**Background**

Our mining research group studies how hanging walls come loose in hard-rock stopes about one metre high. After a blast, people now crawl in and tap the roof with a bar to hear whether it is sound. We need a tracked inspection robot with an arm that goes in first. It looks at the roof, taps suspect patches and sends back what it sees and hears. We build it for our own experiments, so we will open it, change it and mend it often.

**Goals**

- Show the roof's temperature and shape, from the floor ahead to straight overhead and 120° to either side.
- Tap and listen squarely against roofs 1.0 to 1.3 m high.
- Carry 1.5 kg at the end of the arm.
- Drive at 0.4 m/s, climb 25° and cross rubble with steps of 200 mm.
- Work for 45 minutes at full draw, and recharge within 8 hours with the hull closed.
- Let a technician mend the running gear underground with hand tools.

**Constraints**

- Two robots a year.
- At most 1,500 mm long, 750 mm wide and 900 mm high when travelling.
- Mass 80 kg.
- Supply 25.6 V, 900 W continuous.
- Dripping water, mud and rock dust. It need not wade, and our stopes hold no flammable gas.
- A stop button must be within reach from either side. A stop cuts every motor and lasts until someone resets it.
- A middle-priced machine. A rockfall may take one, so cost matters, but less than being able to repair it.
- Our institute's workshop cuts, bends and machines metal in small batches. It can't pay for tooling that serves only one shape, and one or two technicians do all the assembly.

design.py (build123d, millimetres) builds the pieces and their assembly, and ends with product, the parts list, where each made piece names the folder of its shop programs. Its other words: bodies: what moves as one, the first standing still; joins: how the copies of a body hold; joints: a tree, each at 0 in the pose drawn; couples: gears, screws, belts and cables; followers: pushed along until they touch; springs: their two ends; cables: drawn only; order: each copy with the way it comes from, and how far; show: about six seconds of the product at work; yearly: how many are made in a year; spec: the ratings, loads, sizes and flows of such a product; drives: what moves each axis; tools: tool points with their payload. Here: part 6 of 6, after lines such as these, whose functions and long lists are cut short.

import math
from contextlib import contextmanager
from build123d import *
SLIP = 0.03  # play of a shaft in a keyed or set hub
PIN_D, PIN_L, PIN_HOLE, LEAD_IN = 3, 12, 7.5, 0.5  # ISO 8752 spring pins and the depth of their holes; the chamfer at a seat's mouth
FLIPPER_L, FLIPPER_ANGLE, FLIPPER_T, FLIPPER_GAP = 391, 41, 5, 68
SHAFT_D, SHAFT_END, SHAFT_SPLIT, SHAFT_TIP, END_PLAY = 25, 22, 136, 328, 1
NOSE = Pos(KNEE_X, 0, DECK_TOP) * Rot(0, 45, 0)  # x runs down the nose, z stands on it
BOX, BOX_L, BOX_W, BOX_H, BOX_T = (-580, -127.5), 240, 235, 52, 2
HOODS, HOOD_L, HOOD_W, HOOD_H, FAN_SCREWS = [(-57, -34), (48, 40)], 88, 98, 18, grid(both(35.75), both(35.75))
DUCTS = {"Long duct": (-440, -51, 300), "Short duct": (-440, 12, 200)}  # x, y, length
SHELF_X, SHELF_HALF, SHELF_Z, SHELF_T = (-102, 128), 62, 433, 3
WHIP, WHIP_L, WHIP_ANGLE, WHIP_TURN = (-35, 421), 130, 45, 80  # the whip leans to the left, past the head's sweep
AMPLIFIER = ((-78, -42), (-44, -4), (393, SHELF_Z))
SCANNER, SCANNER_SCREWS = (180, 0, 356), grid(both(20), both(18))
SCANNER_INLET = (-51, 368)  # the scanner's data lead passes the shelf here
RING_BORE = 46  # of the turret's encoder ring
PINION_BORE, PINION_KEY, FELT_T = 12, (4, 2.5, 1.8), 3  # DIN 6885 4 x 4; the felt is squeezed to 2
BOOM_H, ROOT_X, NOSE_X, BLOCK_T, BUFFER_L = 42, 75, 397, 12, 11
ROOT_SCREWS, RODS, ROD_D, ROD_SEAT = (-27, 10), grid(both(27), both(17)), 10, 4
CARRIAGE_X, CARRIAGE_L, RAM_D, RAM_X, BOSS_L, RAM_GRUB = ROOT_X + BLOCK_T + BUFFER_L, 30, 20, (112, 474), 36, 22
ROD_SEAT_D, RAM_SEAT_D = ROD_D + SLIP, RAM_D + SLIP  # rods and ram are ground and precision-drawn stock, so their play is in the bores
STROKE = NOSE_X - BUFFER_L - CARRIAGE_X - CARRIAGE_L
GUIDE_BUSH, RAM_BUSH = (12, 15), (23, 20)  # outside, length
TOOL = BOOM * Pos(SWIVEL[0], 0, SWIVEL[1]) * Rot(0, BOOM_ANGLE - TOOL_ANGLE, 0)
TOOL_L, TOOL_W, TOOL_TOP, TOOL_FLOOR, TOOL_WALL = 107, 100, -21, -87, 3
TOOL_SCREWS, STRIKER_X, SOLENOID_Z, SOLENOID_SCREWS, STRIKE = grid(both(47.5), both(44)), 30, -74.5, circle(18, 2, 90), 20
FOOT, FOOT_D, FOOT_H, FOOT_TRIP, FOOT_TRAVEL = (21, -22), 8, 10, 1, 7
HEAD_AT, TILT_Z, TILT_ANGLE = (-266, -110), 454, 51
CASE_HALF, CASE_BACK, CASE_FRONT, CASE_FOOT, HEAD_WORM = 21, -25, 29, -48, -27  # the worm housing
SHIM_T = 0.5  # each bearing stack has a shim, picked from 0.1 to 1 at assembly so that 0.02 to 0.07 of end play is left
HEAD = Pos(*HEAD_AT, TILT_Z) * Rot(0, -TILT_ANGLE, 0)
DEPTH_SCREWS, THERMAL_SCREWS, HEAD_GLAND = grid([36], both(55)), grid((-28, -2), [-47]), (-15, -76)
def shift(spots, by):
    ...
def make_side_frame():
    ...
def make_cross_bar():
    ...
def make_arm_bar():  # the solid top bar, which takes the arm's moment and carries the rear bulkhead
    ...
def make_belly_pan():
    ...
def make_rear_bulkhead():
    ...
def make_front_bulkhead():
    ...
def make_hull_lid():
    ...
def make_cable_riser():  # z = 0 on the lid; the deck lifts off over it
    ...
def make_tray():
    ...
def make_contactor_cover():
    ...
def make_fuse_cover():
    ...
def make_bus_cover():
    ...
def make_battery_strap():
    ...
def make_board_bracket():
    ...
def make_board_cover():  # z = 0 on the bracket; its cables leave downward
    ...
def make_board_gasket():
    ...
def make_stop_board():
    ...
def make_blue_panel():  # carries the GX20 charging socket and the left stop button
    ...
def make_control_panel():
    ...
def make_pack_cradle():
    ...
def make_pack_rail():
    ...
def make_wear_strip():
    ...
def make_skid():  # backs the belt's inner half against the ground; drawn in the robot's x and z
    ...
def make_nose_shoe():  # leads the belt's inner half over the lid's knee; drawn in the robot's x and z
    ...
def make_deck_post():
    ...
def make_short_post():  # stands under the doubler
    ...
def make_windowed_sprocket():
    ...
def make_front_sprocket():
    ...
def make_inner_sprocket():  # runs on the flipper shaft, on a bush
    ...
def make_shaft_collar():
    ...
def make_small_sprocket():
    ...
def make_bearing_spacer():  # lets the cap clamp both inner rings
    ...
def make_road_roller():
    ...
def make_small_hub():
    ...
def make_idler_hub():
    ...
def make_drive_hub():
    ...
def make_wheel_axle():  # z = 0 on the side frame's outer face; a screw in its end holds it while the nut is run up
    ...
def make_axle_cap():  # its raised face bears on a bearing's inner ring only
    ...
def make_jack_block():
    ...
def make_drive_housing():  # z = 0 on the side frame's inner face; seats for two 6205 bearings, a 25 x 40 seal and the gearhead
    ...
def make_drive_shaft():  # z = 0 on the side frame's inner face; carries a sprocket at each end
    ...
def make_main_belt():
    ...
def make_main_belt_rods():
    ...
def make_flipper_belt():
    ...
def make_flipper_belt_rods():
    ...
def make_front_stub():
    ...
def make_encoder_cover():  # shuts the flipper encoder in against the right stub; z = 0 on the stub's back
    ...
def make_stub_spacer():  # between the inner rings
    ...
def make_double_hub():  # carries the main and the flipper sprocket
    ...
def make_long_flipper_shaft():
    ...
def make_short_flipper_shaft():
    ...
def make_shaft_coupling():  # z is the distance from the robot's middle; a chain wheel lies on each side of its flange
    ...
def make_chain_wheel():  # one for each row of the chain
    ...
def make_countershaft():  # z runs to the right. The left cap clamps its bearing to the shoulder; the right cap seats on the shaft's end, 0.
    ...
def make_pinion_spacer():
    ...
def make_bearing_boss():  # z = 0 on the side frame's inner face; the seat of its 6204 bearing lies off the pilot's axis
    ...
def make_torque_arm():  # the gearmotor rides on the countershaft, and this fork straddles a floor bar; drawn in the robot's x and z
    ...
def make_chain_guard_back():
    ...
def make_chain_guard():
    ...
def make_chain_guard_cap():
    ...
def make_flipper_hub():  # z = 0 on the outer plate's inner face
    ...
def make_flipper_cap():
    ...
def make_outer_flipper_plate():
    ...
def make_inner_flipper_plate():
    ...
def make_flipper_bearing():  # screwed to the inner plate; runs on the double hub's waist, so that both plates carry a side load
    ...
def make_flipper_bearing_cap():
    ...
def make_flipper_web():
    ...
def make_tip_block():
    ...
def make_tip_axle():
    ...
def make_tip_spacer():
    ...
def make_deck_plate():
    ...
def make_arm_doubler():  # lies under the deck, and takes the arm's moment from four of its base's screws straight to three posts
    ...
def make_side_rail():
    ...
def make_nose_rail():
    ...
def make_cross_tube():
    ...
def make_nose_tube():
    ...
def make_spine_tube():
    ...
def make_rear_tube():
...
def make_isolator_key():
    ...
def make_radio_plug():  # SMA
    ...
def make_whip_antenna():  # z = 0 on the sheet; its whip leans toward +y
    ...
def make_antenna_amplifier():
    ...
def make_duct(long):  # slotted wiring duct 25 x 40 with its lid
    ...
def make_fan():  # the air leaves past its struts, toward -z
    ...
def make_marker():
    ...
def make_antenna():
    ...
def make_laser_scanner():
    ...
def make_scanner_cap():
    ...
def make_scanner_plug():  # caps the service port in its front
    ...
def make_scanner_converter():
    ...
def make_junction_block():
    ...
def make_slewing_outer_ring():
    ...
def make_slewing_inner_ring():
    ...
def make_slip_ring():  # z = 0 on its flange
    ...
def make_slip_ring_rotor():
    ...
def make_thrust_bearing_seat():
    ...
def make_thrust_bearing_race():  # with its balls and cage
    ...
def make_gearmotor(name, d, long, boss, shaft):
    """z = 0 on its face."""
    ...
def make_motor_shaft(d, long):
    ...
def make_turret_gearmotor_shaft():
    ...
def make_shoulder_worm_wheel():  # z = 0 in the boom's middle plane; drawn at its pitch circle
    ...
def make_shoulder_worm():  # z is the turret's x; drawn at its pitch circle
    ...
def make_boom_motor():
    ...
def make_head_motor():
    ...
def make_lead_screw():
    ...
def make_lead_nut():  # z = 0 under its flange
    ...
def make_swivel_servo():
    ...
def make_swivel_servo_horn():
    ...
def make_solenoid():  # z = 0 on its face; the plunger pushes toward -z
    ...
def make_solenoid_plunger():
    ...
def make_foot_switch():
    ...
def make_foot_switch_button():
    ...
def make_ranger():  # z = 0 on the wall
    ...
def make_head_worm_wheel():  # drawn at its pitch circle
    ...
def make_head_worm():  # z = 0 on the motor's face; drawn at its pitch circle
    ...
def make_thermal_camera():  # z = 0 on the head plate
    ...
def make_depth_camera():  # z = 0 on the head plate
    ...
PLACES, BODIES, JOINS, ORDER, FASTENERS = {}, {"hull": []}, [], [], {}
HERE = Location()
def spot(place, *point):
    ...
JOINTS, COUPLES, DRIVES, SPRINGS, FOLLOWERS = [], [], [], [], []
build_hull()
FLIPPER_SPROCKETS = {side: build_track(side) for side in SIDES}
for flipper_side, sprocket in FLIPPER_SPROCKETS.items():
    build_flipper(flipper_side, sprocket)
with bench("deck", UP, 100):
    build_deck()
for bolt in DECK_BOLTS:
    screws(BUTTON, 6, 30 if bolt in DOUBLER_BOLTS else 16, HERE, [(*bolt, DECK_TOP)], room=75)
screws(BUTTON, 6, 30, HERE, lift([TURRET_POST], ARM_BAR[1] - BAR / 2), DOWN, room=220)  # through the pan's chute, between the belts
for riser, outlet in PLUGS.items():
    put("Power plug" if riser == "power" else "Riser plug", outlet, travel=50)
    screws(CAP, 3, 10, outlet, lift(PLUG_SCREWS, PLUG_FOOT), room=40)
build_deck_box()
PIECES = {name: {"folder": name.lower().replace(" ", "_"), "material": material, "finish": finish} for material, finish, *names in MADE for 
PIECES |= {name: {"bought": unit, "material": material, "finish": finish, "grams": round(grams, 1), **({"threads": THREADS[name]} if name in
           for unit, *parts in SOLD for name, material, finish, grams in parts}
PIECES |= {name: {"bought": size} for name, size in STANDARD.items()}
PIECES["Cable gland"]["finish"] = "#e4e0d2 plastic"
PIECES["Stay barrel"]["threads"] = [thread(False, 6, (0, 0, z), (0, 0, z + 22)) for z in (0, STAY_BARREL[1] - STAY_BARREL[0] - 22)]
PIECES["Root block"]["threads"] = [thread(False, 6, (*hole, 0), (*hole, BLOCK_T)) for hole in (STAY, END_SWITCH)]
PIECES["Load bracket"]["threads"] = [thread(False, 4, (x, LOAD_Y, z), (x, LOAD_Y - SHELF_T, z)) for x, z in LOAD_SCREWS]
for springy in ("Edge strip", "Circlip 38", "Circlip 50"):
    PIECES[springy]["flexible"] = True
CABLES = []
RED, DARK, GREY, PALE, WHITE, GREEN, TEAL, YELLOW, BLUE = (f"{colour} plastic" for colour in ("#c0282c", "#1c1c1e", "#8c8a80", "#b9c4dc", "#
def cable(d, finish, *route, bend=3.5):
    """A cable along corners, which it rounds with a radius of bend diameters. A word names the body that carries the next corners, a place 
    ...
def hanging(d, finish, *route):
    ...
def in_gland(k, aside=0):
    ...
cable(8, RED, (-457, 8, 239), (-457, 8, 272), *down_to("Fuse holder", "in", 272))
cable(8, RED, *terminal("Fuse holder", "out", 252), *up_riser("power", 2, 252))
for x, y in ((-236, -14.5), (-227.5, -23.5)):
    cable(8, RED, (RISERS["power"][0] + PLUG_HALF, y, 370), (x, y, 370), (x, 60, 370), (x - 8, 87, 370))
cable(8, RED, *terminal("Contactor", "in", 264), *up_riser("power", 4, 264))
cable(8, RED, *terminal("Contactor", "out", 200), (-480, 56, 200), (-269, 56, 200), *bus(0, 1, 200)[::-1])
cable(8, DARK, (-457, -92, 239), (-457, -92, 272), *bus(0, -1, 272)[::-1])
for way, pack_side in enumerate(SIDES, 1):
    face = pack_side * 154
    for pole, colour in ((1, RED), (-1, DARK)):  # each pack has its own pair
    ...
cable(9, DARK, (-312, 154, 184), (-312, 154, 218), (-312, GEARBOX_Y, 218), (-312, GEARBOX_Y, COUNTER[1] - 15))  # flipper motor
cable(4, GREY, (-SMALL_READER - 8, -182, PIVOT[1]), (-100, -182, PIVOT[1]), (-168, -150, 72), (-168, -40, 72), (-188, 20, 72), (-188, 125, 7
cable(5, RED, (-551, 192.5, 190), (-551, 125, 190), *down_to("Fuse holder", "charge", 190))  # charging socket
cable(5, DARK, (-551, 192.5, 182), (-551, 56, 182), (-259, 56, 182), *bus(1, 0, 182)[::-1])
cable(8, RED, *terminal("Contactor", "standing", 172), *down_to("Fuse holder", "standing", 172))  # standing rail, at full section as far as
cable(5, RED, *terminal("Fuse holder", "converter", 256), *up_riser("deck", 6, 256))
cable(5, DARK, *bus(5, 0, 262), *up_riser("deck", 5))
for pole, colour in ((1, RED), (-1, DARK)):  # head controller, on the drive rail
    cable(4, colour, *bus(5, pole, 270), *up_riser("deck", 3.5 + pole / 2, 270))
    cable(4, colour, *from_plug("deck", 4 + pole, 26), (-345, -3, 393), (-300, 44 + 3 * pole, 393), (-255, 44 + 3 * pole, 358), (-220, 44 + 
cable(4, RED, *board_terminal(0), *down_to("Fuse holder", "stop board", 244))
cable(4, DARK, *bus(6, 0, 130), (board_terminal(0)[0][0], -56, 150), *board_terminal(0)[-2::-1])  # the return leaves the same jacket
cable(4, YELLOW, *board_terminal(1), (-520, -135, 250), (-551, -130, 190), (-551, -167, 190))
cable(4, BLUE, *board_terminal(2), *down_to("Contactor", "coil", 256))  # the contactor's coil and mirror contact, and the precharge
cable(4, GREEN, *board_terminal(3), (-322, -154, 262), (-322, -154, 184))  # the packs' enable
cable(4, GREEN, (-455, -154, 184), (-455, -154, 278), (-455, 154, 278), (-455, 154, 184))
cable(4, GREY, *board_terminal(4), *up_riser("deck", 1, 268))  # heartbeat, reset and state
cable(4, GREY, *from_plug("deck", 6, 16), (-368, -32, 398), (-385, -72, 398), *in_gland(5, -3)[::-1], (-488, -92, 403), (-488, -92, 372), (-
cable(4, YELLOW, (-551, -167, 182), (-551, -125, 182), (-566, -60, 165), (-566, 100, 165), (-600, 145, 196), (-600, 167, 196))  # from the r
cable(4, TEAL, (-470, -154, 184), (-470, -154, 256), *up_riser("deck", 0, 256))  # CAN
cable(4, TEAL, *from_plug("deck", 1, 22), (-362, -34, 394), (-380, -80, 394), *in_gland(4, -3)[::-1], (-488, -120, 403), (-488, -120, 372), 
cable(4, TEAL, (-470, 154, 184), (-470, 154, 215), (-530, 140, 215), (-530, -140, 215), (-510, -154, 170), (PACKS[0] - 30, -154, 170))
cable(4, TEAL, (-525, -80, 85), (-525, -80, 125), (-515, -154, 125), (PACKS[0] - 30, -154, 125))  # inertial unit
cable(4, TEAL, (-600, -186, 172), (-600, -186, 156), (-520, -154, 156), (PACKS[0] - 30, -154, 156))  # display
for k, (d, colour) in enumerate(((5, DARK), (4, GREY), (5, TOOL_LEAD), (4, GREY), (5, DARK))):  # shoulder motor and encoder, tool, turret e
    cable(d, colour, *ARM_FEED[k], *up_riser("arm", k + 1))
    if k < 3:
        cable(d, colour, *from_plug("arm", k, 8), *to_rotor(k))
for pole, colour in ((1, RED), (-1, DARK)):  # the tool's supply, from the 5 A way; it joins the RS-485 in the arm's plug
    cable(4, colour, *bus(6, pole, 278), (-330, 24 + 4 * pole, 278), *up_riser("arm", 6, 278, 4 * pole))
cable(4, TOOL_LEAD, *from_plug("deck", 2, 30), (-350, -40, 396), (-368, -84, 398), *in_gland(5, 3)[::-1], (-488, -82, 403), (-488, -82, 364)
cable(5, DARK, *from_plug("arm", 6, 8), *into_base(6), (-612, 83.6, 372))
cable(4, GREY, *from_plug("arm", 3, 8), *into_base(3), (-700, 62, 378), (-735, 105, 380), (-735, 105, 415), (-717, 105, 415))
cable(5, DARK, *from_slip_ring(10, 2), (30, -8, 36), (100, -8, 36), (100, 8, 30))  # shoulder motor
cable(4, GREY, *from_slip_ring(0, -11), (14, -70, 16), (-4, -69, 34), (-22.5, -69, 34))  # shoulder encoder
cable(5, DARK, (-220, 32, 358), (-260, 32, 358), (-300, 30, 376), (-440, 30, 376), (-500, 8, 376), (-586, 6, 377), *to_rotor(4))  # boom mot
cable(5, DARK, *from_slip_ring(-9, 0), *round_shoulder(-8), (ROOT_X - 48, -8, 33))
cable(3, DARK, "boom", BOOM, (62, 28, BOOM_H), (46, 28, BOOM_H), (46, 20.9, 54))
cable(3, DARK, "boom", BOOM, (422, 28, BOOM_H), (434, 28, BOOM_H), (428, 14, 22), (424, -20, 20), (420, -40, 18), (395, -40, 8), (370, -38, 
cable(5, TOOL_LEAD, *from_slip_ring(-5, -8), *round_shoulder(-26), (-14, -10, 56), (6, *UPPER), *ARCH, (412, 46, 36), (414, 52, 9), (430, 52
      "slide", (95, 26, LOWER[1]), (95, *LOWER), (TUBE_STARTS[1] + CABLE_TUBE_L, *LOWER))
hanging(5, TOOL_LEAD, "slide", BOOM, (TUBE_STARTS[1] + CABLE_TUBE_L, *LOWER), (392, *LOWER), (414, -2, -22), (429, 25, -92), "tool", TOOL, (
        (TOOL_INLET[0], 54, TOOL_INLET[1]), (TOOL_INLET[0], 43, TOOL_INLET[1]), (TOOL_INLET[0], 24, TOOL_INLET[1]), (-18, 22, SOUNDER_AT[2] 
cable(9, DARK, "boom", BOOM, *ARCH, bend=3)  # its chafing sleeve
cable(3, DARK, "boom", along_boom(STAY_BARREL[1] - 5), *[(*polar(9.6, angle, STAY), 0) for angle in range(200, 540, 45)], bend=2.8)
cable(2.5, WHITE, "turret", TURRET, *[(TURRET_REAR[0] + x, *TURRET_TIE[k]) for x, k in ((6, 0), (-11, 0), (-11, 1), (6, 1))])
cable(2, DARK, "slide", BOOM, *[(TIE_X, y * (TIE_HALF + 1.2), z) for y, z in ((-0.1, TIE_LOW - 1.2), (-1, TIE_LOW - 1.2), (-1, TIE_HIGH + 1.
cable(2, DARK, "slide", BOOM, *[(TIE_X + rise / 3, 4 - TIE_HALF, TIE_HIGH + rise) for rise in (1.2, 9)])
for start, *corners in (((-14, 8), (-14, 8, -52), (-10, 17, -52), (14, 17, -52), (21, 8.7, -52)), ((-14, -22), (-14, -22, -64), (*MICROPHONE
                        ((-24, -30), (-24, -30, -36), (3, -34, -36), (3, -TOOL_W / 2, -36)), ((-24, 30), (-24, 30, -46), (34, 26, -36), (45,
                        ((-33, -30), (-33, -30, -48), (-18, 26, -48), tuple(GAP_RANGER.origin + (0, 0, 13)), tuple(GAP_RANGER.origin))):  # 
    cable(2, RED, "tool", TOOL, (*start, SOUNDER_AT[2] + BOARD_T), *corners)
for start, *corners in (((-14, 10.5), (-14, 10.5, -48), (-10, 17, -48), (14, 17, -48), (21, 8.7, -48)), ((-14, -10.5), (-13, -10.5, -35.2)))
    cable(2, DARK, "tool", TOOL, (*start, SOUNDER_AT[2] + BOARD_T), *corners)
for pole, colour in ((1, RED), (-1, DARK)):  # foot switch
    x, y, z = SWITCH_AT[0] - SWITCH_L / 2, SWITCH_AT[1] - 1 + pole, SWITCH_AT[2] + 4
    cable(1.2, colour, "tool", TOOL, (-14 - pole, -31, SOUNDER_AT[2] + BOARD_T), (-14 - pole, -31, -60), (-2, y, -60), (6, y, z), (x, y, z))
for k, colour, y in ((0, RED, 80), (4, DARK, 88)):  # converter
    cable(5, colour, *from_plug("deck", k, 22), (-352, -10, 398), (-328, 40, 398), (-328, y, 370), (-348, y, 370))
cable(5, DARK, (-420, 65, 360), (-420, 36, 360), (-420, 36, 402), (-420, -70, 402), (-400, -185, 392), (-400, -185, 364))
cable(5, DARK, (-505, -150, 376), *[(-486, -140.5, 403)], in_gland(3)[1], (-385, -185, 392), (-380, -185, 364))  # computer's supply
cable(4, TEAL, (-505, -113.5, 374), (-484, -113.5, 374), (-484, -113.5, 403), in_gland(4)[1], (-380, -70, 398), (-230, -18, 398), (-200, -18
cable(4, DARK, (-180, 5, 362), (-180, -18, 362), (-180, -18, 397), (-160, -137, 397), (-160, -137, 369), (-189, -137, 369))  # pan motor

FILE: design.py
hanging(4, DARK, (-160, 5, 362), (-160, -10, 362), (-150, -52, 362), (-116, -68, 356), (-116, -160, 354), (-176, -160, 354), (-176, -160, 402), (-122, -160, 416), (-122, -110, 427),
        "pan", (-189, -110, 427))  # tilt motor; its slack lets the pan run to both ends on bends of over 4 diameters
hanging(10, PALE, (-388, -156, 412), (-412, -180, 412), (-430, -238, 386), (-392, -260, 374), (-318, -264, 378), (-256, -236, 404), "head", HEAD, (*HEAD_GLAND, -26), (*HEAD_GLAND, 46))  # conduit of the cameras; with the lead ahead of it 430 long, where the pan needs 330
for camera in ((-15, -64, 78), (22, -58, 56)):
    cable(3, DARK, "head", HEAD, (*HEAD_GLAND, 46), (*HEAD_GLAND, camera[2]), camera)
cable(5, GREY, (-520, -180, 376), (-520, -198.5, 380), (-420, -198.5, 380), (-362, -168, 392), (-366, -134, 412), (-388, -156, 412))
for (hood_x, hood_y), hub_z in zip(shift(HOODS, BOX), (395, 393)):
    cable(2, RED, (hood_x + 12, hood_y - 10, hub_z), (hood_x + 12, hood_y - 10, 384))  # fan
hanging(6, DARK, (-530, -180, 372), (-530, -199, 403), *in_gland(1), (-350, -205, 392), (-250, -205, 366), (-165, -205, 366), (-105, -195, 420), NOSE, (-22, -194, 14), (12, -194, 14))  # computer to switch
hanging(5, DARK, (-350, -185, 364), (-350, -185, 385), (-290, -178, 362), (-180, -178, 356), (-115, -172, 400), NOSE, (-22, -172, 14), (12, -172, 14))  # switch's supply
hanging(5, WHITE, NOSE, (12, -150, 14), (-40, -165, 26), HERE, (-104, -170, 440), (-55, -150, 428), (-10, -100, 400), NOSE, (-18, -63, 40), (-18, -63, 13), (12, -63, 13))  # switch to radio
hanging(4, GREY, NOSE, (12, -128, 14), (-38, -130, 24), HERE, (-85, -130, 430), (0, -125, 415), (70, -85, 380), (106, *SCANNER_INLET), (122, *SCANNER_INLET), (138, *SCANNER_INLET),
        (SCANNER[0] - 22, *SCANNER_INLET), (SCANNER[0] - 22, -30, SCANNER_INLET[1]))  # switch to the scanner's Ethernet port
hanging(4, DARK, (-335, -185, 364), (-335, -185, 388), (-200, -180, 392), (-132, -112, 442), (-50, -112, 378), (20, -112, 348), (52, -108, 385), (8, -100, 422), (-50, -76, 410), (-50, -66, 392), NOSE, (-14, -41, 13), (12, -41, 13))  # radio's supply
hanging(4, DARK, (-380, 65, 360), (-380, 40, 360), (-380, 40, 404), (-250, -20, 402), (-130, -20, 404), (-50, -70, 416), (35, -78, 402), (84, -78, 358), (100, -70, 310), (100, -40, 310))  # scanner's supply
hanging(4, YELLOW, NOSE, (132.5, -52, 13), (140, -52, 60), HERE, (50, -40, 408), (-10, -50, 426), (-88, -49, 410), (-130, -25, 410), (-360, -15, 400), *in_gland(5)[::-1], (-486, -86.5, 403), (-486, -86.5, 389), (-510, -90, 389), (-600, -120, 389),
        (-665, -147.5, 389), (-685, -147.5, 384), (-712, -147.5, 384), (-735, -145, 380), (-740, -148, 340), (-753, -171, 340), (-753, -171, 362), (-753, -171, 380), (-753, -178, 384))  # antenna
hanging(10, WHITE, (83, -20, 412), (52, -20, 412), (36, -75, 428), (70, -85, 420), (125, -76, 418), (160, -66, 418), (167, -46, 417), (SCANNER[0] - 25, -20, 416))  # the scanner's 24 V, in a conduit
cable(4, RED, (128, -40, 385), (122, -72, 385), (140, -72, 385), (140, -54, 398))
cable(2, RED, (-595, -150, 423.5), (-585, -150, 423.5), (-585, -104, 423.5), (-574, -104, 423.5))  # from fan to fan, through the louvres
cable(3, DARK, (SHELF_X[0] + 6, *WHIP), (AMPLIFIER[0][0], *WHIP))  # whip antenna
cable(3, DARK, (AMPLIFIER[0][1], -24, 405), (-20, -24, 405), NOSE, (30, -30, 45), (30, -30, 26))
cable(12, DARK, (-148, -202, 381), (-120, -197.5, 406.5))
for y, colour in ((-194, WHITE), (-172, WHITE), (-150, DARK)):
    cable(10, colour, NOSE, (-10, y, 14), (12, y, 14))


def placed(name, piece):
    return [place * piece for place in PLACES[name]]


if __name__ == "__main__":
    assembly = Compound(children=[
        *placed("Side frame", make_side_frame()),  # Side frame
        *placed("Outer flipper plate", make_outer_flipper_plate()),  # Outer flipper plate
        *placed("Inner flipper plate", make_inner_flipper_plate()),  # Inner flipper plate
        *placed("Small hub", make_small_hub()),  # Small hub
        *placed("Idler hub", make_idler_hub()),  # Idler hub
        *placed("Drive hub", make_drive_hub()),  # Drive hub
        *placed("Double hub", make_double_hub()),  # Double hub
        *placed("Bearing boss", make_bearing_boss()),  # Bearing boss
        *placed("Tip block", make_tip_block()),  # Tip block
        *placed("Worm housing", make_worm_housing()),  # Worm housing
        *placed("Worm housing cap", make_worm_housing_cap()),  # Worm housing cap
        *placed("Pan saddle", make_pan_saddle()),  # Pan saddle
        *placed("Tilt arm", make_tilt_arm()),  # Tilt arm
        *placed("Arm doubler", make_arm_doubler()),  # Arm doubler
        *placed("Cross bar", make_cross_bar()),  # Cross bar
        *placed("Arm bar", make_arm_bar()),  # Arm bar
        *placed("Deck post", make_deck_post()),  # Deck post
        *placed("Short post", make_short_post()),  # Short post
        *placed("Drive housing", make_drive_housing()),  # Drive housing
        *placed("Jack block", make_jack_block()),  # Jack block
        *placed("Flipper web", make_flipper_web()),  # Flipper web
        *placed("Shaft collar", make_shaft_collar()),  # Shaft collar
        *placed("Bearing spacer", make_bearing_spacer()),  # Bearing spacer
        *placed("Stub spacer", make_stub_spacer()),  # Stub spacer
        *placed("Box pillar", make_box_pillar()),  # Box pillar
        *placed("Shelf upright", make_shelf_upright()),  # Shelf upright
        *placed("Motor disc", make_motor_disc()),  # Motor disc
        *placed("Turret spigot", make_turret_spigot()),  # Turret spigot
        *placed("Turret plate", make_turret_plate()),  # Turret plate
        *placed("Shoulder cheek", make_shoulder_cheek()),  # Shoulder cheek
        *placed("Left shoulder cheek", make_left_shoulder_cheek()),  # Left shoulder cheek
        *placed("Cowl hub", make_cowl_hub()),  # Cowl hub
        *placed("Worm bearing block", make_worm_bearing_block()),  # Worm bearing block
        *placed("Shoulder motor block", make_shoulder_motor_block()),  # Shoulder motor block
        *placed("Cowl lip", make_cowl_lip()),  # Cowl lip
        *placed("Root block", make_root_block()),  # Root block
        *placed("Nose block", make_nose_block()),  # Nose block
        *placed("Carriage", make_carriage()),  # Carriage
        *placed("Ram", make_ram()),  # Ram
        *placed("Swivel boss", make_swivel_boss()),  # Swivel boss
        *placed("Flipper cap", make_flipper_cap()),  # Flipper cap
        *placed("Torque arm", make_torque_arm()),  # Torque arm
        *placed("Pinion spacer", make_pinion_spacer()),  # Pinion spacer
        *placed("Cable tube", make_cable_tube()),  # Cable tube
        *placed("Head plate", make_head_plate()),  # Head plate
        *placed("Turret base", make_turret_base()),  # Turret base
        *placed("Side rail", make_side_rail()),  # Side rail
        *placed("Nose rail", make_nose_rail()),  # Nose rail
        *placed("Cross tube", make_cross_tube()),  # Cross tube
        *placed("Nose tube", make_nose_tube()),  # Nose tube
        *placed("Spine tube", make_spine_tube()),  # Spine tube
        *placed("Rear tube", make_rear_tube()),  # Rear tube
        *placed("Deck plate", make_deck_plate()),  # Deck plate
        *placed("Dome bracket", make_dome_bracket()),  # Dome bracket
        *placed("Belly pan", make_belly_pan()),  # Belly pan
        *placed("Hull lid", make_hull_lid()),  # Hull lid
        *placed("Rear bulkhead", make_rear_bulkhead()),  # Rear bulkhead
        *placed("Front bulkhead", make_front_bulkhead()),  # Front bulkhead
        *placed("Tray", make_tray()),  # Tray
        *placed("Battery strap", make_battery_strap()),  # Battery strap
        *placed("Scanner bracket", make_scanner_bracket()),  # Scanner bracket
        *placed("Shelf", make_shelf()),  # Shelf
        *placed("Nose guard", make_nose_guard()),  # Nose guard
        *placed("Load bracket", make_load_bracket()),  # Load bracket
        *placed("Board bracket", make_board_bracket()),  # Board bracket
        *placed("Platform", make_platform()),  # Platform
        *placed("Deck box", make_deck_box()),  # Deck box
        *placed("Cowl", make_cowl()),  # Cowl
        *placed("Wheel axle", make_wheel_axle()),  # Wheel axle
        *placed("Tip spacer", make_tip_spacer()),  # Tip spacer
        *placed("Worm coupling", make_worm_coupling()),  # Worm coupling
        *placed("Axle cap", make_axle_cap()),  # Axle cap
        *placed("Drive shaft", make_drive_shaft()),  # Drive shaft
        *placed("Chain wheel", make_chain_wheel()),  # Chain wheel
        *placed("Turret pinion", make_turret_pinion()),  # Turret pinion
        *placed("Striker", make_striker()),  # Striker
        *placed("Shoulder shaft", make_shoulder_shaft()),  # Shoulder shaft
        *placed("Head shaft", make_head_shaft()),  # Head shaft
        *placed("Pan shaft", make_pan_shaft()),  # Pan shaft
        *placed("Boom rod", make_boom_rod()),  # Boom rod
        *placed("Tip axle", make_tip_axle()),  # Tip axle
        *placed("Long flipper shaft", make_long_flipper_shaft()),  # Long flipper shaft
        *placed("Short flipper shaft", make_short_flipper_shaft()),  # Short flipper shaft
        *placed("Countershaft", make_countershaft()),  # Countershaft
        *placed("Turret gear", make_turret_gear()),  # Turret gear
        *placed("Front stub", make_front_stub()),  # Front stub
        *placed("Shaft coupling", make_shaft_coupling()),  # Shaft coupling
        *placed("Flipper hub", make_flipper_hub()),  # Flipper hub
        *placed("Stay barrel", make_stay_barrel()),  # Stay barrel
        *placed("Tool foot", make_tool_foot()),  # Tool foot
        *placed("Foot spring", make_foot_spring()),  # Foot spring
        *placed("Windowed sprocket", make_windowed_sprocket()),  # Windowed sprocket
        *placed("Front sprocket", make_front_sprocket()),  # Front sprocket
        *placed("Inner sprocket", make_inner_sprocket()),  # Inner sprocket
        *placed("Small sprocket", make_small_sprocket()),  # Small sprocket
        *placed("Wear strip", make_wear_strip()),  # Wear strip
        *placed("Skid", make_skid()),  # Skid
        *placed("Nose shoe", make_nose_shoe()),  # Nose shoe
        *placed("Pack cradle", make_pack_cradle()),  # Pack cradle
        *placed("Road roller", make_road_roller()),  # Road roller
        *placed("Pack rail", make_pack_rail()),  # Pack rail
        *placed("Flipper bearing", make_flipper_bearing()),  # Flipper bearing
        *placed("Flipper bearing cap", make_flipper_bearing_cap()),  # Flipper bearing cap
        *placed("Lens bezel", make_lens_bezel()),  # Lens bezel
        *placed("Blue panel", make_blue_panel()),  # Blue panel
        *placed("Control panel", make_control_panel()),  # Control panel
        *placed("Felt seal", make_felt_seal()),  # Felt seal
        *placed("Board gasket", make_board_gasket()),  # Board gasket
        *placed("Left turret shell", make_left_turret_shell()),  # Left turret shell
        *placed("Right turret shell", make_right_turret_shell()),  # Right turret shell
        *placed("Fork", make_fork()),  # Fork
        *placed("Tool lid", make_tool_lid()),  # Tool lid
        *placed("Tool box", make_tool_box()),  # Tool box
        *placed("Servo cover", make_servo_cover()),  # Servo cover
        *placed("Foot bridge", make_foot_bridge()),  # Foot bridge
        *placed("Ranger pane", make_ranger_pane()),  # Ranger pane
        *placed("Head case", make_head_case()),  # Head case
        *placed("Dome", make_dome()),  # Dome
        *placed("Dome foot", make_dome_foot()),  # Dome foot
        *placed("Fan hood", make_fan_hood()),  # Fan hood
        *placed("Worm guard", make_worm_guard()),  # Worm guard
        *placed("Chain guard", make_chain_guard()),  # Chain guard
        *placed("Chain guard back", make_chain_guard_back()),  # Chain guard back
        *placed("Chain guard cap", make_chain_guard_cap()),  # Chain guard cap
        *placed("Encoder cover", make_encoder_cover()),  # Encoder cover
        *placed("Board cover", make_board_cover()),  # Board cover
        *placed("Contactor cover", make_contactor_cover()),  # Contactor cover
        *placed("Fuse cover", make_fuse_cover()),  # Fuse cover
        *placed("Bus cover", make_bus_cover()),  # Bus cover
        *placed("Cable riser", make_cable_riser()),  # Cable riser
        *placed("Rotor stay", make_rotor_stay()),  # Rotor stay
        *placed("Tube holder", make_tube_holder()),  # Tube holder
        *placed("Stop board", make_stop_board()),  # Stop board
        *placed("Sounder board", make_sounder_board()),  # Sounder board
        *placed("Main belt", make_main_belt()),  # Main belt
        *placed("Main belt rods", make_main_belt_rods()),  # Main belt rods
        *placed("Flipper belt", make_flipper_belt()),  # Flipper belt
        *placed("Flipper belt rods", make_flipper_belt_rods()),  # Flipper belt rods
        *placed("Roller chain", make_roller_chain()),  # Roller chain
        *placed("Chain pinion", make_chain_pinion()),  # Chain pinion
        *placed("Track gearmotor", make_track_gearmotor()),  # Track gearmotor
        *placed("Track gearmotor quill", make_track_gearmotor_quill()),  # Track gearmotor quill
        *placed("Flipper gearmotor", make_flipper_gearmotor()),  # Flipper gearmotor
        *placed("Flipper gearmotor quill", make_flipper_gearmotor_quill()),  # Flipper gearmotor quill

        *placed("Turret gearmotor", make_gearmotor("Turret gearmotor", 50, 70, 25, PINION_BORE)),  # Turret gearmotor
        *placed("Turret gearmotor shaft", make_turret_gearmotor_shaft()),  # Turret gearmotor shaft
        *placed("Shoulder gearmotor", make_gearmotor("Shoulder gearmotor", 32, 58, 20, 8)),  # Shoulder gearmotor
        *placed("Shoulder gearmotor shaft", make_motor_shaft(8, 20)),  # Shoulder gearmotor shaft
        *placed("Shoulder worm wheel", make_shoulder_worm_wheel()),  # Shoulder worm wheel
        *placed("Shoulder worm", make_shoulder_worm()),  # Shoulder worm
        *placed("Boom motor", make_boom_motor()),  # Boom motor
        *placed("Boom screw", make_lead_screw()),  # Boom screw
        *placed("Lead nut", make_lead_nut()),  # Lead nut
        *placed("Swivel servo", make_swivel_servo()),  # Swivel servo
        *placed("Swivel servo horn", make_swivel_servo_horn()),  # Swivel servo horn
        *placed("Solenoid", make_solenoid()),  # Solenoid
        *placed("Solenoid plunger", make_solenoid_plunger()),  # Solenoid plunger
        *placed("Head motor", make_head_motor()),  # Head motor
        *placed("Head motor shaft", make_motor_shaft(5, CASE_FRONT - CASE_BACK)),  # Head motor shaft
        *placed("Thrust bearing seat", make_thrust_bearing_seat()),  # Thrust bearing seat
        *placed("Thrust bearing race", make_thrust_bearing_race()),  # Thrust bearing race
        *placed("Bearing 7000 inner ring", make_inner_ring("7000")),  # Bearing 7000 inner ring
        *placed("Bearing 7000 outer ring", make_outer_ring("7000")),  # Bearing 7000 outer ring
        *placed("Slip ring", make_slip_ring()),  # Slip ring
        *placed("Slip ring rotor", make_slip_ring_rotor()),  # Slip ring rotor
        *placed("Head worm wheel", make_head_worm_wheel()),  # Head worm wheel
        *placed("Head worm", make_head_worm()),  # Head worm
        *placed("Slewing outer ring", make_slewing_outer_ring()),  # Slewing outer ring
        *placed("Slewing inner ring", make_slewing_inner_ring()),  # Slewing inner ring
        *placed("Bearing 61810 inner ring", make_inner_ring("61810")),  # Bearing 61810 inner ring
        *placed("Bearing 61810 outer ring", make_outer_ring("61810")),  # Bearing 61810 outer ring
        *placed("Shaft seal", make_shaft_seal()),  # Shaft seal
        *placed("Plunger wiper", make_wiper(4)),  # Plunger wiper
        *placed("Foot wiper", make_wiper(FOOT_D)),  # Foot wiper
        *placed("Motor grommet", make_motor_grommet()),  # Motor grommet
        *placed("Shim 5x10", make_ring(5, 10, SHIM_T)),  # Shim 5x10
        *placed("Shim 12x16", make_ring(12, 16, SHIM_T)),  # Shim 12x16
        *placed("Foot switch", make_foot_switch()),  # Foot switch
        *placed("Foot switch button", make_foot_switch_button()),  # Foot switch button
        *placed("Flanged bush", make_flanged_bush()),  # Flanged bush
        *placed("Guide bush", make_ring(ROD_SEAT_D, *GUIDE_BUSH)),  # Guide bush
        *placed("Ram bush", make_ring(RAM_D + 0.07, *RAM_BUSH)),  # Ram bush
        *placed("Buffer", make_ring(ROD_D - 0.25, 16, BUFFER_L)),  # Buffer
        *placed("Circlip 38", make_circlip(38)),  # Circlip 38
        *placed("Circlip 50", make_circlip(50)),  # Circlip 50
        *placed("Stop pin 6x16", make_ring(3.6, 6, 16)),  # Stop pin 6x16
        *placed("Stop pin 6x22", make_ring(3.6, 6, 22)),  # Stop pin 6x22
        *placed("Spring pin 3x12", make_ring(1.8, PIN_D, PIN_L)),  # Spring pin 3x12
        *placed("Key 4x4x14", make_key(4, 14)),  # Key 4x4x14
        *placed("Harness grommet", make_harness_grommet()),  # Harness grommet
        *placed("Riser socket", make_riser_socket()),  # Riser socket
        *placed("Riser plug", make_riser_plug()),  # Riser plug
        *placed("Power socket", make_riser_socket()),  # Power socket
        *placed("Power plug", make_riser_plug()),  # Power plug
        *placed("Battery pad", make_battery_pad()),  # Battery pad
        *placed("Charging socket", make_charging_socket()),  # Charging socket
        *placed("Socket nut", make_nut(20, 23, 4.5)),  # Socket nut
        *placed("Key 6x6x25", make_key(6, 25)),  # Key 6x6x25
        *placed("Key 6x6x32", make_key(6, 32)),  # Key 6x6x32
        *placed("Key 8x7x32", make_key(8, 32, 7)),  # Key 8x7x32
        *placed("Key 8x7x70", make_key(8, 70, 7)),  # Key 8x7x70
        *placed("Tip washer", make_ring(6.4, 30, 1.5)),  # Tip washer
        *placed("Edge strip", make_edge_strip()),  # Edge strip
        *placed("Standoff", make_standoff()),  # Standoff
        *placed("Gland nut", make_nut(16, 20, 5)),  # Gland nut
        *placed("Cable sleeve", make_cable_sleeve()),  # Cable sleeve
        *placed("Encoder ring 64", make_ring(RING_BORE, 64, 8)),  # Encoder ring 64
        *placed("Encoder ring 41", make_ring(15 + SLIP, 41, 8)),  # Encoder ring 41
        *placed("Flipper encoder ring", make_ring(SHAFT_D + SLIP, 41, 8)),  # Flipper encoder ring
        *placed("Encoder reader", make_reader()),  # Encoder reader
        *placed("End switch", make_ring(0, 6, 35)),  # End switch
        *placed("Battery", make_battery()),  # Battery
        *placed("Red drive pack", make_drive_pack()),  # Red drive pack
        *placed("Red pack window", make_pack_window()),  # Red pack window
        *placed("Green drive pack", make_drive_pack()),  # Green drive pack
        *placed("Green pack window", make_pack_window()),  # Green pack window
        *placed("Pack plug", make_pack_plug()),  # Pack plug
        *placed("Contactor", make_unit("Contactor")),  # Contactor
        *placed("Fuse holder", make_unit("Fuse holder")),  # Fuse holder
        *placed("Bus block", make_unit("Bus block")),  # Bus block
        *placed("Isolator", make_unit("Isolator")),  # Isolator
        *placed("Isolator key", make_isolator_key()),  # Isolator key
        *placed("Terminal strip", make_unit("Terminal strip")),  # Terminal strip
        *placed("Inertial unit", make_unit("Inertial unit")),  # Inertial unit
        *placed("Display", make_display()),  # Display
        *placed("Stop button", make_stop_button()),  # Stop button
        *placed("Stop mushroom", make_stop_mushroom()),  # Stop mushroom
        *placed("Stop button nut", make_ring(22, 29, 5)),  # Stop button nut
        *placed("Computer", make_unit("Computer")),  # Computer
        *placed("Converter", make_unit("Converter")),  # Converter
        *placed("Head controller", make_unit("Head controller")),  # Head controller
        *placed("Network switch", make_unit("Network switch")),  # Network switch
        *placed("Radio", make_unit("Radio")),  # Radio
        *placed("Radio plug", make_radio_plug()),  # Radio plug
        *placed("Whip antenna", make_whip_antenna()),  # Whip antenna
        *placed("Antenna amplifier", make_antenna_amplifier()),  # Antenna amplifier
        *placed("Scanner converter", make_scanner_converter()),  # Scanner converter
        *placed("Junction block", make_junction_block()),  # Junction block
        *placed("Laser scanner", make_laser_scanner()),  # Laser scanner
        *placed("Scanner cap", make_scanner_cap()),  # Scanner cap
        *placed("Scanner plug", make_scanner_plug()),  # Scanner plug
        *placed("Antenna", make_antenna()),  # Antenna
        *placed("Fan", make_fan()),  # Fan
        *placed("Long duct", make_duct(DUCTS["Long duct"][2])),  # Long duct
        *placed("Short duct", make_duct(DUCTS["Short duct"][2])),  # Short duct
        *placed("Marker ball", make_marker()),  # Marker ball
        *placed("Range sensor", make_ranger()),  # Range sensor
        *placed("Microphone", make_microphone()),  # Microphone
        *placed("Thermal camera", make_thermal_camera()),  # Thermal camera
        *placed("Depth camera", make_depth_camera()),  # Depth camera
        *placed("Germanium window", make_ring(0, 30, 2)),  # Germanium window
        *placed("Washer M10", make_ring(10.5, 20, 2)),  # Washer M10
        *placed("Washer M6", make_ring(6.4, 12, 1.6)),  # Washer M6
        *placed("Lock nut M10", make_nut(*NUTS["ISO7040 M10"])),  # Lock nut M10
        *placed("Lock nut M5", make_nut(*NUTS["ISO7040 M5"])),  # Lock nut M5
        *placed("Lock nut M4", make_nut(*NUTS["ISO10511 M4"])),  # Lock nut M4
        *placed("Lock nut M3", make_nut(*NUTS["ISO10511 M3"])),  # Lock nut M3
        *placed("Thin nut M6", make_nut(*NUTS["ISO4035 M6"])),  # Thin nut M6
        *placed("Dome nut M6", make_dome_nut()),  # Dome nut M6
        *placed("Cable gland", make_gland()),  # Cable gland
        *placed("Clinch nut M4", make_clinch_nut()),  # Clinch nut M4
        *placed("Bearing 6001 inner ring", make_inner_ring("6001")),  # Bearing 6001 inner ring
        *placed("Bearing 6001 outer ring", make_outer_ring("6001")),  # Bearing 6001 outer ring
        *placed("Bearing 6002 inner ring", make_inner_ring("6002")),  # Bearing 6002 inner ring
        *placed("Bearing 6002 outer ring", make_outer_ring("6002")),  # Bearing 6002 outer ring
        *placed("Bearing 6204 inner ring", make_inner_ring("6204")),  # Bearing 6204 inner ring
        *placed("Bearing 6204 outer ring", make_outer_ring("6204")),  # Bearing 6204 outer ring
        *placed("Bearing 6205 inner ring", make_inner_ring("6205")),  # Bearing 6205 inner ring
        *placed("Bearing 6205 outer ring", make_outer_ring("6205")),  # Bearing 6205 outer ring
        *placed("Bearing 625 inner ring", make_inner_ring("625")),  # Bearing 625 inner ring
        *placed("Bearing 625 outer ring", make_outer_ring("625")),  # Bearing 625 outer ring
        *placed("Bearing 6801 inner ring", make_inner_ring("6801")),  # Bearing 6801 inner ring
        *placed("Bearing 6801 outer ring", make_outer_ring("6801")),  # Bearing 6801 outer ring
        *placed("Cap screw M6x60", make_screw(*FASTENERS["Cap screw M6x60"])),  # Cap screw M6x60
        *placed("Button screw M5x16", make_screw(*FASTENERS["Button screw M5x16"])),  # Button screw M5x16
        *placed("Button screw M6x16", make_screw(*FASTENERS["Button screw M6x16"])),  # Button screw M6x16
        *placed("Button screw M6x12", make_screw(*FASTENERS["Button screw M6x12"])),  # Button screw M6x12
        *placed("Cap screw M5x10", make_screw(*FASTENERS["Cap screw M5x10"])),  # Cap screw M5x10
        *placed("Cap screw M5x20", make_screw(*FASTENERS["Cap screw M5x20"])),  # Cap screw M5x20
        *placed("Hex screw M6x40", make_screw(*FASTENERS["Hex screw M6x40"])),  # Hex screw M6x40
        *placed("Countersunk screw M4x25", make_screw(*FASTENERS["Countersunk screw M4x25"])),  # Countersunk screw M4x25
        *placed("Tapping screw 2.9x9.5", make_screw(*FASTENERS["Tapping screw 2.9x9.5"])),  # Tapping screw 2.9x9.5
        *placed("Button screw M4x10", make_screw(*FASTENERS["Button screw M4x10"])),  # Button screw M4x10
        *placed("Button screw M3x6", make_screw(*FASTENERS["Button screw M3x6"])),  # Button screw M3x6
        *placed("Button screw M4x6", make_screw(*FASTENERS["Button screw M4x6"])),  # Button screw M4x6
        *placed("Button screw M3x12", make_screw(*FASTENERS["Button screw M3x12"])),  # Button screw M3x12
        *placed("Button screw M3x8", make_screw(*FASTENERS["Button screw M3x8"])),  # Button screw M3x8
        *placed("Set screw M5x6", make_screw(*FASTENERS["Set screw M5x6"])),  # Set screw M5x6
        *placed("Cap screw M8x16", make_screw(*FASTENERS["Cap screw M8x16"])),  # Cap screw M8x16
        *placed("Set screw M5x16", make_screw(*FASTENERS["Set screw M5x16"])),  # Set screw M5x16
        *placed("Countersunk screw M6x45", make_screw(*FASTENERS["Countersunk screw M6x45"])),  # Countersunk screw M6x45
        *placed("Countersunk screw M6x20", make_screw(*FASTENERS["Countersunk screw M6x20"])),  # Countersunk screw M6x20
        *placed("Cap screw M5x25", make_screw(*FASTENERS["Cap screw M5x25"])),  # Cap screw M5x25
        *placed("Stud M6x25", make_screw(*FASTENERS["Stud M6x25"])),  # Stud M6x25
        *placed("Button screw M6x30", make_screw(*FASTENERS["Button screw M6x30"])),  # Button screw M6x30
        *placed("Hex screw M5x80", make_screw(*FASTENERS["Hex screw M5x80"])),  # Hex screw M5x80
        *placed("Countersunk screw M4x12", make_screw(*FASTENERS["Countersunk screw M4x12"])),  # Countersunk screw M4x12
        *placed("Button screw M5x10", make_screw(*FASTENERS["Button screw M5x10"])),  # Button screw M5x10
        *placed("Cap screw M4x35", make_screw(*FASTENERS["Cap screw M4x35"])),  # Cap screw M4x35
        *placed("Button screw M6x14", make_screw(*FASTENERS["Button screw M6x14"])),  # Button screw M6x14
        *placed("Countersunk screw M8x25", make_screw(*FASTENERS["Countersunk screw M8x25"])),  # Countersunk screw M8x25
        *placed("Button screw M4x8", make_screw(*FASTENERS["Button screw M4x8"])),  # Button screw M4x8
        *placed("Button screw M5x35", make_screw(*FASTENERS["Button screw M5x35"])),  # Button screw M5x35
        *placed("Cap screw M4x12", make_screw(*FASTENERS["Cap screw M4x12"])),  # Cap screw M4x12
        *placed("Cap screw M3x8", make_screw(*FASTENERS["Cap screw M3x8"])),  # Cap screw M3x8
        *placed("Button screw M4x12", make_screw(*FASTENERS["Button screw M4x12"])),  # Button screw M4x12
        *placed("Set screw M4x5", make_screw(*FASTENERS["Set screw M4x5"])),  # Set screw M4x5
        *placed("Countersunk screw M3x8", make_screw(*FASTENERS["Countersunk screw M3x8"])),  # Countersunk screw M3x8
        *placed("Set screw M3x4", make_screw(*FASTENERS["Set screw M3x4"])),  # Set screw M3x4
        *placed("Cap screw M3x45", make_screw(*FASTENERS["Cap screw M3x45"])),  # Cap screw M3x45
        *placed("Countersunk screw M4x20", make_screw(*FASTENERS["Countersunk screw M4x20"])),  # Countersunk screw M4x20
        *placed("Set screw M5x12", make_screw(*FASTENERS["Set screw M5x12"])),  # Set screw M5x12
        *placed("Tapping screw 2.9x13", make_screw(*FASTENERS["Tapping screw 2.9x13"])),  # Tapping screw 2.9x13
        *placed("Tapping screw 2.9x16", make_screw(*FASTENERS["Tapping screw 2.9x16"])),  # Tapping screw 2.9x16
        *placed("Cap screw M3x12", make_screw(*FASTENERS["Cap screw M3x12"])),  # Cap screw M3x12
        *placed("Countersunk screw M5x16", make_screw(*FASTENERS["Countersunk screw M5x16"])),  # Countersunk screw M5x16
        *placed("Cap screw M3x16", make_screw(*FASTENERS["Cap screw M3x16"])),  # Cap screw M3x16
        *placed("Cap screw M5x16", make_screw(*FASTENERS["Cap screw M5x16"])),  # Cap screw M5x16
        *placed("Button screw M3x10", make_screw(*FASTENERS["Button screw M3x10"])),  # Button screw M3x10
        *placed("Stud M6x115", make_screw(*FASTENERS["Stud M6x115"])),  # Stud M6x115
        *placed("Stud M6x172", make_screw(*FASTENERS["Stud M6x172"])),  # Stud M6x172
        *placed("Button screw M5x12", make_screw(*FASTENERS["Button screw M5x12"])),  # Button screw M5x12
        *placed("Cap screw M2.5x6", make_screw(*FASTENERS["Cap screw M2.5x6"])),  # Cap screw M2.5x6
        *placed("Cap screw M3x6", make_screw(*FASTENERS["Cap screw M3x6"])),  # Cap screw M3x6
        *placed("Button screw M5x40", make_screw(*FASTENERS["Button screw M5x40"])),  # Button screw M5x40
        *placed("Countersunk screw M4x10", make_screw(*FASTENERS["Countersunk screw M4x10"])),  # Countersunk screw M4x10
        *placed("Cap screw M5x12", make_screw(*FASTENERS["Cap screw M5x12"])),  # Cap screw M5x12
        *placed("Cap screw M3x10", make_screw(*FASTENERS["Cap screw M3x10"])),  # Cap screw M3x10
        *placed("Tapping screw 3.9x38", make_screw(*FASTENERS["Tapping screw 3.9x38"])),  # Tapping screw 3.9x38
    ])

product = {
    "name": "Tracked mine inspection robot with sounding arm",
    "yearly": 2,
    "pieces": PIECES,
    "bodies": BODIES,
    "joins": JOINS,
    "joints": JOINTS,
    "couples": COUPLES,
    "springs": SPRINGS,
    "followers": FOLLOWERS,
    "drives": DRIVES,
    # The drives are rated at the joint. Tracks: 0.95 N m x 32 x 0.85. Flippers: 0.64 N m x 450 x 29 / 14 x 0.37. Turret: 6 N m x 3 x 0.95.
    # Shoulder: 1.8 N m x 50 x 0.42. Head: 0.28 N m at speed x 50 x 0.36. Slide: 0.22 N m at speed on a lead of 2, at 0.35, of which 100 N are used.
    "tools": [{"on": "Tool box-1", "at": spot(TOOL, STRIKER_X, 0, TOOL_FLOOR - FOOT_H + FOOT_TRIP), "payload_kg": 1.5}],
    # Rails. Battery 25.6 V 40 Ah, 100 A peak; its 8 mm leads are 16 mm2, the 5 mm single leads 6 mm2 (45 A), the 4 mm ones 2.5 mm2.
    #   Drive rail 25.6 V: 80 A fuse, isolator, contactor, bus block. Each load has its own fuse there, and its own red and black lead:
    #   the red packs 40 A each, the left green pack 25 A, the right green pack 20 A, the head controller 10 A, the tool 5 A. No motor has any other supply.
    #   Standing rail 25.6 V: 15 A fuse, behind the isolator and ahead of the contactor; feeds the stop board, the battery monitor, the scanner's converter (24 V 2 A) and the main converter.
    #   12 V 10 A and 5 V 2 A: main converter and terminal strip; computer, network switch, radio, fans, cameras and inertial unit.
    #   Charging 29.2 V 7 A: 10 A socket in the left panel, 10 A fuse, battery. All returns meet at the bus block.
    #   The deck unplugs at three keyed plugs on the risers, where leads over 5 A take several contacts. The turret's leads pass a slip ring.
    # Drivers. Each track motor (35 A peak): the red pack of its side (50 A), by a 12 mm cable of 3 x 6 mm2; its encoder and its brake (0.3 A) by 4 mm cables from the same pack,
    #   which lifts the brake only once the motor holds, and drops it to park, on a trip and without supply.
    #   Flipper motor (20 A peak) and flipper encoder: the left green pack (30 A), by a 9 mm and a 4 mm cable.
    #   Turret motor (6 A peak) with its brake, shoulder motor (8 A peak) and their encoders: the right green pack, by 5 mm and 4 mm cables.
    #   Tool: the bus block's 5 A way and the computer's RS-485 port meet in the arm's plug, and run in the grey 5 mm cable along the boom to the sounder board,
    #   which switches the solenoid (2 A), feeds the swivel servo and reads the microphone, the three range sensors and the foot switch.
    #   Near the rock the gap ranger slows the arm to 10 mm/s. The foot switch is polled every 10 ms and stops it within 0.3 mm, or 1 at full speed, of the 6 that the foot has left.
    #   The slide's encoder shows a stall, and the controller holds the approach to 20 N over the slide's weight. Without supply the stepper's detent (15 N mm) holds that weight (9 N mm without friction).
    #   Pan, tilt and boom steppers (2 A each), their encoders and the boom's end switches: the head controller (3 x 2.5 A), by 4 mm and 5 mm cables.
    #   Packs, head controller, monitor and inertial unit share a CAN bus with the computer; the cameras reach it through the pale conduit, the scanner through the switch.
    # Stop. Both contacts of both stop buttons make two loops (yellow cable). Each holds a force-guided relay on the stop board, which also drops 0.3 s after the computer's heartbeat ends.
    #   The two relays in series feed the contactor's coil (blue cable, 0.17 A) and the packs' enable (green cable): a stop cuts every motor, and all brakes close.
    #   They stay off until the operator sends a reset from the console (grey cable). It is taken only if both relays and the contactor have dropped,
    #   precharges the drive rail while it lasts, and closes the contactor when it ends. Flippers, shoulder, tool swivel and head stand on self-locking worms.
    "cables": CABLES,
    "order": ORDER,
    "show": [
        {"move": {"left track": 200, "right track": 200, "flippers": -FLIPPER_ANGLE + 8, "head tilt": -TILT_ANGLE}, "seconds": 1.5},
        {"move": {"head pan": -60, "head tilt": 25, "turret": -35, "shoulder": 45, "tool swivel": 120}, "seconds": 1.5},
        {"move": {"boom slide": STROKE - 30, "head pan": 30}, "seconds": 1},
        {"move": {"boom slide": STROKE - 28, "foot": 2}, "seconds": 0.4},
        {"move": {"striker": STRIKE}, "seconds": 0.2},
        {"move": {"striker": 0}, "seconds": 0.3},
        {"move": {"boom slide": 0, "foot": 0, "shoulder": 0, "turret": 0, "tool swivel": 0, "head pan": 0, "head tilt": 0, "flippers": 0}, "seconds": 1.8},
    ],
    "spec": {"grams": 80000, "volts": 25.6, "watts": 900},
}
